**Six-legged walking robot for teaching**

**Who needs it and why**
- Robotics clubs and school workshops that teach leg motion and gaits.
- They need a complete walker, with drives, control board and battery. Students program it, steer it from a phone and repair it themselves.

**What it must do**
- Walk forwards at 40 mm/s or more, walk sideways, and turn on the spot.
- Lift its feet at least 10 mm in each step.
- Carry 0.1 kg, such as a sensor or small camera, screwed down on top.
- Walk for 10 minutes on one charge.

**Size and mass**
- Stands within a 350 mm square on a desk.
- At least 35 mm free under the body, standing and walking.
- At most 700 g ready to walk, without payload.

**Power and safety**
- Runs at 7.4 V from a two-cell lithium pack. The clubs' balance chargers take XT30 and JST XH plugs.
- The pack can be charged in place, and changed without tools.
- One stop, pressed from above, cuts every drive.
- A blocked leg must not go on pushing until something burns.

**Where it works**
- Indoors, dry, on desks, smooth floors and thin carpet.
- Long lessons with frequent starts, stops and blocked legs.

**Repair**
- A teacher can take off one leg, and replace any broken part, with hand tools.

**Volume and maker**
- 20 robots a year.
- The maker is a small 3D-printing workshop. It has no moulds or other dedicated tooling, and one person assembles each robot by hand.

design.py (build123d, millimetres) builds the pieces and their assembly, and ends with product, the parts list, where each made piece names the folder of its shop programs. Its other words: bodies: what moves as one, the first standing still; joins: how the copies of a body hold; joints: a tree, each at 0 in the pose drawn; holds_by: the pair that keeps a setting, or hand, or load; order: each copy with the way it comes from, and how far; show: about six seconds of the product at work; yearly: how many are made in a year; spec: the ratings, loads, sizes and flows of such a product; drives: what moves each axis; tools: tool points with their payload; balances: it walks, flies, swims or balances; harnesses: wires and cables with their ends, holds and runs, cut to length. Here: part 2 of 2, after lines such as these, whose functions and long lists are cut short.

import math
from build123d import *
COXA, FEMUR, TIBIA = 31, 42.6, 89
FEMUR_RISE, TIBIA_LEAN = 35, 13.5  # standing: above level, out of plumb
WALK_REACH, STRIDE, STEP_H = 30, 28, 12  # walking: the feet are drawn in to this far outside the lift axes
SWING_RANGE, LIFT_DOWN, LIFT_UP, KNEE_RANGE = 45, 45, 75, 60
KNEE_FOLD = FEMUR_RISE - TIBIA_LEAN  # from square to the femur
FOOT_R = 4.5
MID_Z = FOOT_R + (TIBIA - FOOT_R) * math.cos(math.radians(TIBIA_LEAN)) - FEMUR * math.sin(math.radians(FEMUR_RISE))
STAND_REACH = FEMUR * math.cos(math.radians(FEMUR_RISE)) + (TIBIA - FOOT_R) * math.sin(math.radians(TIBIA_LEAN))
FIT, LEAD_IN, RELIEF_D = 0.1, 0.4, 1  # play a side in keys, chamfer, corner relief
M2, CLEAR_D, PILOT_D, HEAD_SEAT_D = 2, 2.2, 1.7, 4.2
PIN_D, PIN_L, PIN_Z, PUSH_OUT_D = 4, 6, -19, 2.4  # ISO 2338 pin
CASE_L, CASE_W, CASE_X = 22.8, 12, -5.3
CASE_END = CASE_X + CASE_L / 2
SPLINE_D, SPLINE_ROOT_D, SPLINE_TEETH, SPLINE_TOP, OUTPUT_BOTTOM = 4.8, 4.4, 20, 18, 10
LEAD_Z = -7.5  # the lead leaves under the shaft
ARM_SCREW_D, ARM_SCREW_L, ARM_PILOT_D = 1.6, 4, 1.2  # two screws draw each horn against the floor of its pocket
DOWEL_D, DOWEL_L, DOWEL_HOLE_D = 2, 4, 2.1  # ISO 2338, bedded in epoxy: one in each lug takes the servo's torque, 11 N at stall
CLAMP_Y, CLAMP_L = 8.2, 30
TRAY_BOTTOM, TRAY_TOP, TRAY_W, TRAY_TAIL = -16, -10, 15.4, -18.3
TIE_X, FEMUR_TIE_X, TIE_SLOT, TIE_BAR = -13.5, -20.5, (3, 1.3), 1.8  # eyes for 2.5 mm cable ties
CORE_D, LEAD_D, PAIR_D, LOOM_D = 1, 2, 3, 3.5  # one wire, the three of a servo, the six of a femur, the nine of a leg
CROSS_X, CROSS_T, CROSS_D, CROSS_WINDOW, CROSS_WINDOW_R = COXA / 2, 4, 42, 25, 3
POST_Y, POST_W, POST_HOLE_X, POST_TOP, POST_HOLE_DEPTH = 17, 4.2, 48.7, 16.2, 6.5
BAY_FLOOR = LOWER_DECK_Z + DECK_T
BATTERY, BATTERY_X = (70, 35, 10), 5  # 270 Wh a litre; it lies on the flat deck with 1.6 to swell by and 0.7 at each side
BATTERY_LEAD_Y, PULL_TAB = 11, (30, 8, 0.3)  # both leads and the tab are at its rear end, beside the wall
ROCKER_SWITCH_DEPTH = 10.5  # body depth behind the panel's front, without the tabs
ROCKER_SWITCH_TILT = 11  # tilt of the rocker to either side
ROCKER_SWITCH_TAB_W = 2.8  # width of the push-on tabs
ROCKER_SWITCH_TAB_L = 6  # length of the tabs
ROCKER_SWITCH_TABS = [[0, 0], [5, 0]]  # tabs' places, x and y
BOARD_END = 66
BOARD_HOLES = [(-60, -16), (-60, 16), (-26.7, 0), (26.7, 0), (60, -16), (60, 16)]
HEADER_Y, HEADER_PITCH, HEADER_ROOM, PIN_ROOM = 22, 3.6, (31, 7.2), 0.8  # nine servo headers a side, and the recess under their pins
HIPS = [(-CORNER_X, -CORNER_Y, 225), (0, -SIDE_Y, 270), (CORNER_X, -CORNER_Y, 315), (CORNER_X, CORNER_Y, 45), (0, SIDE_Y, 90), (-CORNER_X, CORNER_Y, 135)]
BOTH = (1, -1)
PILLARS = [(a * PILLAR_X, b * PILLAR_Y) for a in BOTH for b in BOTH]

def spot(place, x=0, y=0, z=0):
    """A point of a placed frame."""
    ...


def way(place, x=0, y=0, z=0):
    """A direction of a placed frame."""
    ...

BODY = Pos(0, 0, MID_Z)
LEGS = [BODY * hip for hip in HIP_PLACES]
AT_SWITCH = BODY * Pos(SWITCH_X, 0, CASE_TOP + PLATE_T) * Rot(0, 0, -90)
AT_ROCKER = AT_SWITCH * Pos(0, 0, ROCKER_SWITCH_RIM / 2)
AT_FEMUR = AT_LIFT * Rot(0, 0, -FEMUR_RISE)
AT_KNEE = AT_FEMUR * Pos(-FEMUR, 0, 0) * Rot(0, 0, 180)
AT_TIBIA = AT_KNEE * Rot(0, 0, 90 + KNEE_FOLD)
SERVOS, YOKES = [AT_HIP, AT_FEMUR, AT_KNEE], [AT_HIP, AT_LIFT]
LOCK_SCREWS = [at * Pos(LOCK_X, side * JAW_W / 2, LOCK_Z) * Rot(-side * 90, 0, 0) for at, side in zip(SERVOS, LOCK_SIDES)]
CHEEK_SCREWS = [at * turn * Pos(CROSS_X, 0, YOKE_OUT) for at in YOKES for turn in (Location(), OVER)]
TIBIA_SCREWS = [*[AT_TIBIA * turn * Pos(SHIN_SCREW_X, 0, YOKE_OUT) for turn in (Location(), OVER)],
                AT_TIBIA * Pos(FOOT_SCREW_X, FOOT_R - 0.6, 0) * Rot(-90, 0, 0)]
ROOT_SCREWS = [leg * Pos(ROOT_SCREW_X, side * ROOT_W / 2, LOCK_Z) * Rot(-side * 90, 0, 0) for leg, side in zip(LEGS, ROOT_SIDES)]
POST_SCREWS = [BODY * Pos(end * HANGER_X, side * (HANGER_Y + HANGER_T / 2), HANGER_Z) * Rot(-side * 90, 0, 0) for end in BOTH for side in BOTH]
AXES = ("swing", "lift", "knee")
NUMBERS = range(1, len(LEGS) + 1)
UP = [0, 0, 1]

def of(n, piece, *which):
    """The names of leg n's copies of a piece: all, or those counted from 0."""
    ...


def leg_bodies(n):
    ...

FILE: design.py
def leg_joints(n):
    """Positive raises the femur and opens the knee."""
    leg = LEGS[n - 1]
    links = ["frame", f"yoke {n}", f"femur {n}", f"tibia {n}"]
    ranges = [[-SWING_RANGE, SWING_RANGE], [-LIFT_DOWN - FEMUR_RISE, LIFT_UP - FEMUR_RISE], [KNEE_FOLD - KNEE_RANGE, KNEE_FOLD + KNEE_RANGE]]
    return [{"name": f"{axis} {n}", "type": "hinge", "on": links[k], "moves": links[k + 1], "at": spot(leg * SERVOS[k]),
             "axis": way(leg, y=-1) if k else UP, "range": ranges[k]} for k, axis in enumerate(AXES)]


def put(copies, direction=UP, travel=40):
    return {"put": copies, "from": direction, "travel": travel}


def housing_steps(n, name, servos):
    """Pins, servos, dowelled bridge, clamp screws and horns of a hip or a femur. Each pin goes in flush with the pocket's floor."""
    leg = LEGS[n - 1]
    above, below = (way(leg * SERVOS[servos[0]], z=side) for side in BOTH)
    clamps = [2 * k + side for k in servos for side in (0, 1)]
    horns = of(n, "Short horn") + of(n, "Long horn")
    return [{"put": of(n, f"{name} bottom")},
            put(of(n, "Pivot pin", *servos), above),
            *[put(of(n, "Servo case", k) + of(n, "Servo output", k), above) for k in servos],
            {"group": f"{name} bridge {n}", "steps": [{"put": of(n, f"{name} top")}, put(of(n, "Lug dowel", *clamps), below)]},
            put([f"@{name} bridge {n}"], above),
            put(of(n, "Clamp nut", *clamps), above),
            put(of(n, "Clamp screw", *clamps), below),
            *[put(of(n, "Pin lock screw", k), way(leg * LOCK_SCREWS[k], z=1)) for k in servos],
            put([horns[k] for k in servos], above),
            put(of(n, "Horn screw", *servos), above)]


def leg_steps(n):
    leg = LEGS[n - 1]
    driven, idle, down = way(leg, y=1), way(leg, y=-1), way(leg, z=-1)
    screw = lambda piece, places, k: put(of(n, piece, k), way(leg * places[k], z=1))
    return [
        {"group": f"hip {n}", "steps": housing_steps(n, "Hip", [0])},
        {"group": f"foot {n}", "steps": [{"put": of(n, "Tibia web")}, put(of(n, "Foot tip"), way(leg * AT_TIBIA, x=1)), screw("Tibia screw", TIBIA_SCREWS, 2)]},
        {"group": f"leg {n}", "steps": [
            *housing_steps(n, "Femur", [1, 2]),
            put(of(n, "Tibia driven side"), driven), put(of(n, "Arm screw", 4, 5), driven),
            put([f"@foot {n}"], idle, 60), screw("Tibia screw", TIBIA_SCREWS, 0),
            put(of(n, "Tibia idle side"), idle), screw("Tibia screw", TIBIA_SCREWS, 1),
            put(of(n, "Driven cheek", 1), driven), put(of(n, "Arm screw", 2, 3), driven),
            put(of(n, "Cross piece"), idle, 60), screw("Cheek screw", CHEEK_SCREWS, 2),
            put(of(n, "Idle cheek", 1), idle), screw("Cheek screw", CHEEK_SCREWS, 3),
            put(of(n, "Driven cheek", 0)), screw("Cheek screw", CHEEK_SCREWS, 0),
            put([f"@hip {n}"], down, 100), put(of(n, "Arm screw", 0, 1)),
            put(of(n, "Idle cheek", 0), down, 60), screw("Cheek screw", CHEEK_SCREWS, 1)]},
        put([f"@leg {n}"], way(leg, x=1), 60),
        put(of(n, "Root screw"), way(ROOT_SCREWS[n - 1], z=1), 18)]


def feet(numbers, reach=WALK_REACH, ahead=0, raised=0):
    """The joint angles that put these legs' feet at reach outside their lift axes, then ahead along the body and raised off the floor."""
    move, shin_l = {}, TIBIA - FOOT_R
    for n in numbers:
        turn = math.radians(HIPS[n - 1][2])
        x, y = COXA + reach + ahead * math.cos(turn), -ahead * math.sin(turn)
        out, down = math.hypot(x, y) - COXA, MID_Z - FOOT_R - raised
        span = math.hypot(out, down)
        rise = math.acos((FEMUR ** 2 + span ** 2 - shin_l ** 2) / (2 * FEMUR * span)) - math.atan2(down, out)
        fold = math.asin((FEMUR ** 2 + shin_l ** 2 - span ** 2) / (2 * FEMUR * shin_l))
        angles = math.degrees(math.atan2(y, x)), math.degrees(rise) - FEMUR_RISE, KNEE_FOLD - math.degrees(fold)
        move |= {f"{axis} {n}": round(angle, 1) for axis, angle in zip(AXES, angles)}
    return move


def change_stance(reach, pairs):
    """Opposite legs step in or out together, so that four feet carry the body while any stands wide."""
    return [{"move": move, "seconds": 0.2} for pair in pairs for move in (feet(pair, (STAND_REACH + WALK_REACH) / 2, raised=STEP_H), feet(pair, reach))]


def tripod(stepping, carrying, ahead):
    """One step: three feet pass through the air and land ahead, while the other three push straight back."""
    return [{"move": feet(stepping, raised=STEP_H) | feet(carrying), "seconds": 0.3},
            {"move": feet(stepping, ahead=ahead) | feet(carrying, ahead=-ahead), "seconds": 0.3}]


# ---- Wiring
# PACK, 7.4 V, 22 A at most: AWG16 silicone lead (21 A) and XT30 (15 A, 30 A for seconds) to the main board.
# It gives 4.5 A walking, and 13.4 A with all 18 servos stalled (15.6 A when nearly empty).
# VBAT: behind a 20 A fuse, two transistors and a shunt. The rocker on the top plate holds their gates with 1.4 mA through the switch lead:
# it is also the stop, and cuts every drive, as a broken lead does.
# +5V_1 to +5V_6: one 3 A converter a leg, which holds 5 V down to a pack of 6 V, with a shunt of its own; all six lie beyond the ends of the decks.
# +5V_S1 to +5V_S18: each servo takes 0.35 A walking and 1 A stalled through its own AWG26 lead (2.6 A), which a resettable fuse guards against shorts.
# +3V3: a seventh converter behind 0.5 A, for the radio module, both pulse chips and both current monitors.
# RUN enables the six converters and the pulses, and is low until the module raises it.
# A leg takes 1.05 A walking and 0.4 A standing; with one servo stalled, 1.7 A and 1 A at least. Over 1.4 A (0.8 A standing) for a second, its monitor latches RUN low.
# The module reads both cells, the pack's shunt and a thermistor under the bay. It warns at 3.5 V a cell, and drops RUN at 3.2 V, 50 C or 10 A for a second.
# Each servo's potentiometer is read inside it, and there are no brakes. Their leads are threaded, cut to length and crimped anew.
# The pack is charged where it lies: both its plugs come out at the rear end and go to a balance charger.
BOARD, TAB_PITCH = "Main board-1", math.dist(*ROCKER_SWITCH_TABS)
ON_FLANK, PAST_SCREW = (CASE_W + LEAD_D) / 2 + FIT, CLAMP_Y + M2 / 2 + LEAD_D / 2 + 0.2
# From the hip's tie to the breakout at the headers, for the three left legs; those on the right are turned half round.
INBOARD_WAYS = {-1: (40, [(-44, 29, 0)], (-26, 24, 8.5), (1, -0.1, 0), 19.5), 0: (10.5, [], (8.5, 30.7, -4.8), (-0.25, -1, 0.8), 25),
                1: (51, [(61, 22, -6), (48, 26, 0)], (26, 24, 8.5), (-1, -0.1, 0), 19.5)}  # length, way, breakout, its direction, length of the tails
SERVO_CORES = [("PWM{}", "orange", 0.01), ("+5V_S{}", "red", 1), ("GND", "brown", 1)]


def leg_harness(n):
    """The three flat servo leads of a leg. Lift and knee lead each go round their case to a tie on the femur, so that neither moves at its outlet.
    From there they pass together through the cross piece in one slack loop, and all three are tied to the hip."""
    leg, (x, y, _) = LEGS[n - 1], HIPS[n - 1]
    femur, knee = leg * AT_FEMUR, leg * AT_KNEE
    side = 1 if y > 0 else -1
    end = side * ((x > 0) - (x < 0))
    headers = {axis: 3 * n - 2 + k for k, axis in enumerate(AXES)}
    ends = {}
    for k, axis in enumerate(AXES):
        servo = leg * SERVOS[k]
        ends[axis] = {"on": of(n, "Servo case", k)[0], "by": "lead", "at": spot(servo, CASE_END, 0, LEAD_Z), "out": way(servo, x=1), "row": way(servo, y=1), "pitch": CORE_D}
        ends[f"{axis} plug"] = {"board": BOARD, "ref": f"J{headers[axis]}", "keyed": "numbered label on each lead", "fitted_in_place": True}
    length, inboard, breakout, heading, tail = INBOARD_WAYS[end]
    half = BODY * Rot(0, 0, 90 - 90 * side)
    holds = {"hip tie": {"tie": of(n, "Hip bottom")[0], "at": spot(leg, TIE_X, -(TRAY_W + TIE_BAR) / 2 - TIE_SLOT[1], TRAY_TOP + LOOM_D / 2), "along": way(leg, x=1)},
             "femur tie": {"tie": of(n, "Femur bottom")[0], "at": spot(femur, FEMUR_TIE_X, -ON_FLANK, TRAY_TOP + PAIR_D / 2), "along": way(femur, 1, -0.1)},
             "breakout": {"at": spot(half, *breakout), "along": way(half, *heading)}}
    runs = [["swing", 38, spot(leg, 10, -5, -7), spot(leg, CASE_X, -PAST_SCREW, LEAD_Z), "hip tie"],
            ["lift", 58, spot(femur, 10, 5, -7), spot(femur, CASE_X, PAST_SCREW, -6), spot(femur, -18, 6, -4), spot(femur, -24, -3, -5), "femur tie"],
            ["knee", 45.5, spot(knee, 10, 5, -7), spot(knee, CASE_X, PAST_SCREW, LEAD_Z), spot(knee, -15.5, ON_FLANK, -8.5), "femur tie"],
            *[["breakout", tail + end * (k - 1) * HEADER_PITCH, f"{axis} plug"] for k, axis in enumerate(AXES)]]
    loop = ["femur tie", 100, spot(femur, CASE_X, -12, -6), spot(leg, 28, 0, -13), spot(leg, CROSS_X, 1, 2), spot(leg, 6, -13, 4), spot(leg, CASE_X, -13, -4), "hip tie"]
    loom = {"via": ["hip tie", length, *[spot(half, *point) for point in inboard], "breakout"], "cover": "yellow tape"}
    wires = [[net.format(headers[axis]), f"{axis}.{pin}", f"{axis} plug.{pin}", f"AWG26 flex {colour}", amps]
             for axis in AXES for pin, (net, colour, amps) in enumerate(SERVO_CORES, 1)]
    return {"name": f"Leg {n}", "after": of(n, "Root screw")[0], "ends": ends, "holds": holds, "runs": [loom, loop, *[{"via": run, "cover": "bonded"} for run in runs]], "wires": wires}


def pack_harness(name, side, socket, pitch, length, loop, cores):
    """One of the pack's own leads: it runs beside the rear wall's handle, and turns down to its socket behind the body."""
    y, z = side * BATTERY_LEAD_Y, BAY_FLOOR + BATTERY[2] / 2
    return {"name": name, "after": "@wall",
            "ends": {"pack": {"on": "Battery-1", "by": "lead", "at": spot(BODY, BATTERY_X - BATTERY[0] / 2, y, z), "out": [-1, 0, 0], "row": [0, -1, 0], "pitch": pitch},
                     "plug": {"board": BOARD, "ref": socket}},
            "runs": [["pack", length, spot(BODY, -BOARD_END, y, z + 2), spot(BODY, *loop), "plug"]],
            "wires": [[net, f"pack.{pin}", f"plug.{pin}", wire, amps] for pin, (net, wire, amps) in enumerate(cores, 1)]}


HARNESSES = [
    {"name": "Switch lead", "after": "Switch housing-1",
     "ends": {"switch": {"on": "Switch housing-1", "by": "solder", "at": spot(AT_SWITCH, TAB_PITCH / 2, -ROCKER_SWITCH_TAB_W / 2, -ROCKER_SWITCH_DEPTH - ROCKER_SWITCH_TAB_L / 2),
                         "out": way(AT_SWITCH, y=-1), "row": way(AT_SWITCH, x=1), "pitch": TAB_PITCH},
              "plug": {"board": BOARD, "ref": "J21"}},
     "runs": [["switch", 45, spot(BODY, 47, 3, 2), spot(BODY, 55, 10, 3), "plug"]],
     "wires": [[net, f"switch.{pin}", f"plug.{pin}", f"AWG26 flex {colour}", 0.01] for pin, (net, colour) in enumerate((("ON", "yellow"), ("GND", "brown")), 1)]},
    pack_harness("Battery lead", -1, "J19", 3, 85, (-88, -8, -3), [("GND", "AWG16 silicone black", 13.4), ("PACK", "AWG16 silicone red", 13.4)]),
    pack_harness("Balance lead", 1, "J20", 1.4, 62, (-75, 9, -5),
                 [("CELL_LOW", "AWG24 silicone black", 0.01), ("CELL_MID", "AWG24 silicone yellow", 0.01), ("CELL_HIGH", "AWG24 silicone red", 0.01)]),
    *[leg_harness(n) for n in NUMBERS]]

GOLD = "gold paint"
SERVO = "hobby servo micro, MG92B class, 22.8 x 12 x 31 over the spline, metal gears, two ball bearings, 5 V, 0.3 N m"
PRINTED = ["Bottom plate", "Top plate", "Centre piece", "Battery deck", "Rear wall", "Hip top", "Hip bottom", "Cross piece", "Driven cheek", "Idle cheek",
           "Femur top", "Femur bottom", "Tibia driven side", "Tibia idle side", "Tibia web", "Foot tip"]
ON_MOTORS = ["Hip top", "Hip bottom", "Femur top", "Femur bottom"]  # a servo's case reaches 65 C on a long walk, and ABS bears 80 C
SWITCH, SWITCH_PARTS = "rectangular rocker switch 15 x 10.5, cut-out 13.5 x 8.5, 1-pole, 3 A", ["Switch housing-1", "Switch rocker-1"]
FASTENERS = {"Horn screw": "ISO7045 M2x6", "Arm screw": f"TAPPING {ARM_SCREW_D}x{ARM_SCREW_L}", "Clamp nut": "ISO4032 M2", "Pin lock screw": "TAPPING 2x10",
             "Root screw": "TAPPING 2x14", "Cheek screw": "TAPPING 2x8", "Top screw": "TAPPING 2x6", "Board screw": "TAPPING 2x6",
             "Post screw": "TAPPING 2x8", "Tibia screw": "TAPPING 2x8", "Deck screw": "TAPPING 2x20"}
ODD, EVEN, PAIRS = NUMBERS[::2], NUMBERS[1::2], [(2, 5), (1, 4), (3, 6)]

product = {
    "name": "Six-legged walking robot with 18 servos",
    "yearly": 20,
    "pieces": {
        **{name: {"folder": name.lower().replace(" ", "_"), "material": "ABS" if name in ON_MOTORS else "PLA", "finish": GOLD} for name in PRINTED},
        "Foot tip": {"folder": "foot_tip", "material": "TPU", "finish": "gold plastic"},  # 85 Shore A, left bare to grip a polished desk
        "Main board": {"folder": "main_board", "material": "FR4", "finish": "yellow plastic"},
        # Screws and nuts are steel with a yellow zinc coat; horn screws and clamp nuts get a thread lock that plastics bear
        **{name: {"bought": size, "material": "bolt steel 23MnB4", "finish": "brass"} for name, size in FASTENERS.items()},
        # Drawn to 0.025 N m, which is 60 N
        "Clamp screw": {"bought": f"pan head machine screw DIN 7985 M2 x {CLAMP_L}", "material": "bolt steel 23MnB4", "finish": "brass", "grams": 0.7,
                        "threads": [{"male": True, "d": M2, "pitch": 0.4, "from": [0, 0, 0], "to": [0, 0, -CLAMP_L]}]},
        # Shut in between servo and cheek, in a bore reamed to its size; the lock screw goes an eighth of a turn past seating, which is 20 N
        "Pivot pin": {"bought": f"ISO2338 {PIN_D}x{PIN_L}", "material": "stainless steel 304"},
        "Lug dowel": {"bought": f"ISO2338 {DOWEL_D}x{DOWEL_L}", "material": "stainless steel 304"},
        "Servo case": {"bought": SERVO, "material": "PA6-GF30", "finish": GOLD, "grams": 13.1},
        "Servo output": {"bought": SERVO, "material": "brass", "finish": "brass", "grams": 0.7,
                         "threads": [{"male": False, "d": M2, "pitch": 0.4, "from": [0, 0, SPLINE_TOP], "to": [0, 0, OUTPUT_BOTTOM + 1]}]},
        "Short horn": {"bought": "servo horn, two arms, 20 mm, 20 teeth", "material": "acetal (POM)", "finish": "gold plastic", "grams": 0.25},
        "Long horn": {"bought": "servo horn, two arms, 32 mm, 20 teeth", "material": "acetal (POM)", "finish": "gold plastic", "grams": 0.35},
        "Switch housing": {"bought": SWITCH, "material": "PA66", "finish": "gold plastic", "grams": 1.4},
        "Switch rocker": {"bought": SWITCH, "material": "PA66", "finish": "gold plastic", "grams": 0.5},
        "Battery pad": {"bought": "self-adhesive soft foam pad 12 x 6 x 3", "material": "foam", "finish": "yellow foam", "grams": 0.03},
        "Battery": {"bought": "lithium polymer battery, 2 cells, 7.4 V 900 mAh 25C, 70 x 35 x 10, with protection board, XT30 lead, JST XH balance lead and pull tab",
                    "material": "lithium polymer", "finish": "gold plastic", "grams": 48}},
    "bodies": {"frame": ["Bottom plate-1"], "rocker": ["Switch rocker-1"], **{name: copies for n in NUMBERS for name, copies in leg_bodies(n).items()}},
    "joins": [[pin, *of(n, "Femur bottom" if k else "Hip bottom"), "clamp"] for n in NUMBERS for k, pin in enumerate(of(n, "Pivot pin"))]
    + [[dowel, *of(n, "Femur top" if k > 1 else "Hip top"), "glue"] for n in NUMBERS for k, dowel in enumerate(of(n, "Lug dowel"))]
    + [["Rear wall-1", deck, "snap"] for deck in ("Battery deck-1", "Centre piece-1")]
    + [["Battery pad-1", "Rear wall-1", "glue"], ["Switch housing-1", "Top plate-1", "snap"]],
    "joints": [*[joint for n in NUMBERS for joint in leg_joints(n)],
               {"name": "main switch", "type": "hinge", "on": "frame", "moves": "rocker", "at": spot(AT_ROCKER), "axis": way(AT_SWITCH, y=1),
                "range": [-2 * ROCKER_SWITCH_TILT, 0], "holds_by": SWITCH_PARTS}],
    # With the payload a lift servo holds 0.08 N m at most: as the lone side leg of a tripod at WALK_REACH, or as one of four that stand wide.
    "drives": [{"joint": f"{axis} {n}", "by": of(n, "Servo case", k) + of(n, "Servo output", k), "rated": 0.1, "peak": 0.3, "speed": 460, "brake": False}
               for n in NUMBERS for k, axis in enumerate(AXES)],
    "tools": [{"on": "Centre piece-1", "at": spot(BODY, z=POST_TOP), "payload_kg": 0.1}],
    "balances": True,
    "harnesses": HARNESSES,
    "order": [
        {"put": ["Bottom plate-1"]},
        put([BOARD]),
        put([f"Board screw-{k + 1}" for k in range(len(BOARD_HOLES))]),
        put(["Battery deck-1"]), put(["Centre piece-1"]),
        put([f"Deck screw-{k + 1}" for k in range(len(PILLARS))]),
        *[step for n in (2, 5, 1, 3, 4, 6) for step in leg_steps(n)],
        put(["Top plate-1"]),
        put([f"Top screw-{k + 1}" for k in range(2 * len(LEGS))]),
        *[put([f"Post screw-{k}"], way(place, z=1), 15) for k, place in enumerate(POST_SCREWS, 1)],
        put(SWITCH_PARTS),
        put(["Battery-1"], [-1, 0, 0], 180),
        {"group": "wall", "steps": [{"put": ["Rear wall-1"]}, put(["Battery pad-1"], [1, 0, 0])]},
        {"put": ["@wall"], "path": [[-8, 0, 0], [0, 0, 2], [-110, 0, 0]]}],
    "show": [
        *change_stance(WALK_REACH, PAIRS),
        *tripod(ODD, EVEN, STRIDE / 2), *tripod(EVEN, ODD, STRIDE / 2), *tripod(ODD, EVEN, STRIDE / 2), *tripod(EVEN, ODD, 0),
        {"move": {"lift 3": 35, "knee 3": 80, "swing 3": 25}, "seconds": 0.6},
        {"move": {"swing 3": -20, "knee 3": 55}, "seconds": 0.5},
        {"move": feet([3]), "seconds": 0.6},
        *change_stance(STAND_REACH, PAIRS[::-1])],
    "spec": {"grams": 600, "volts": 7.4},
}
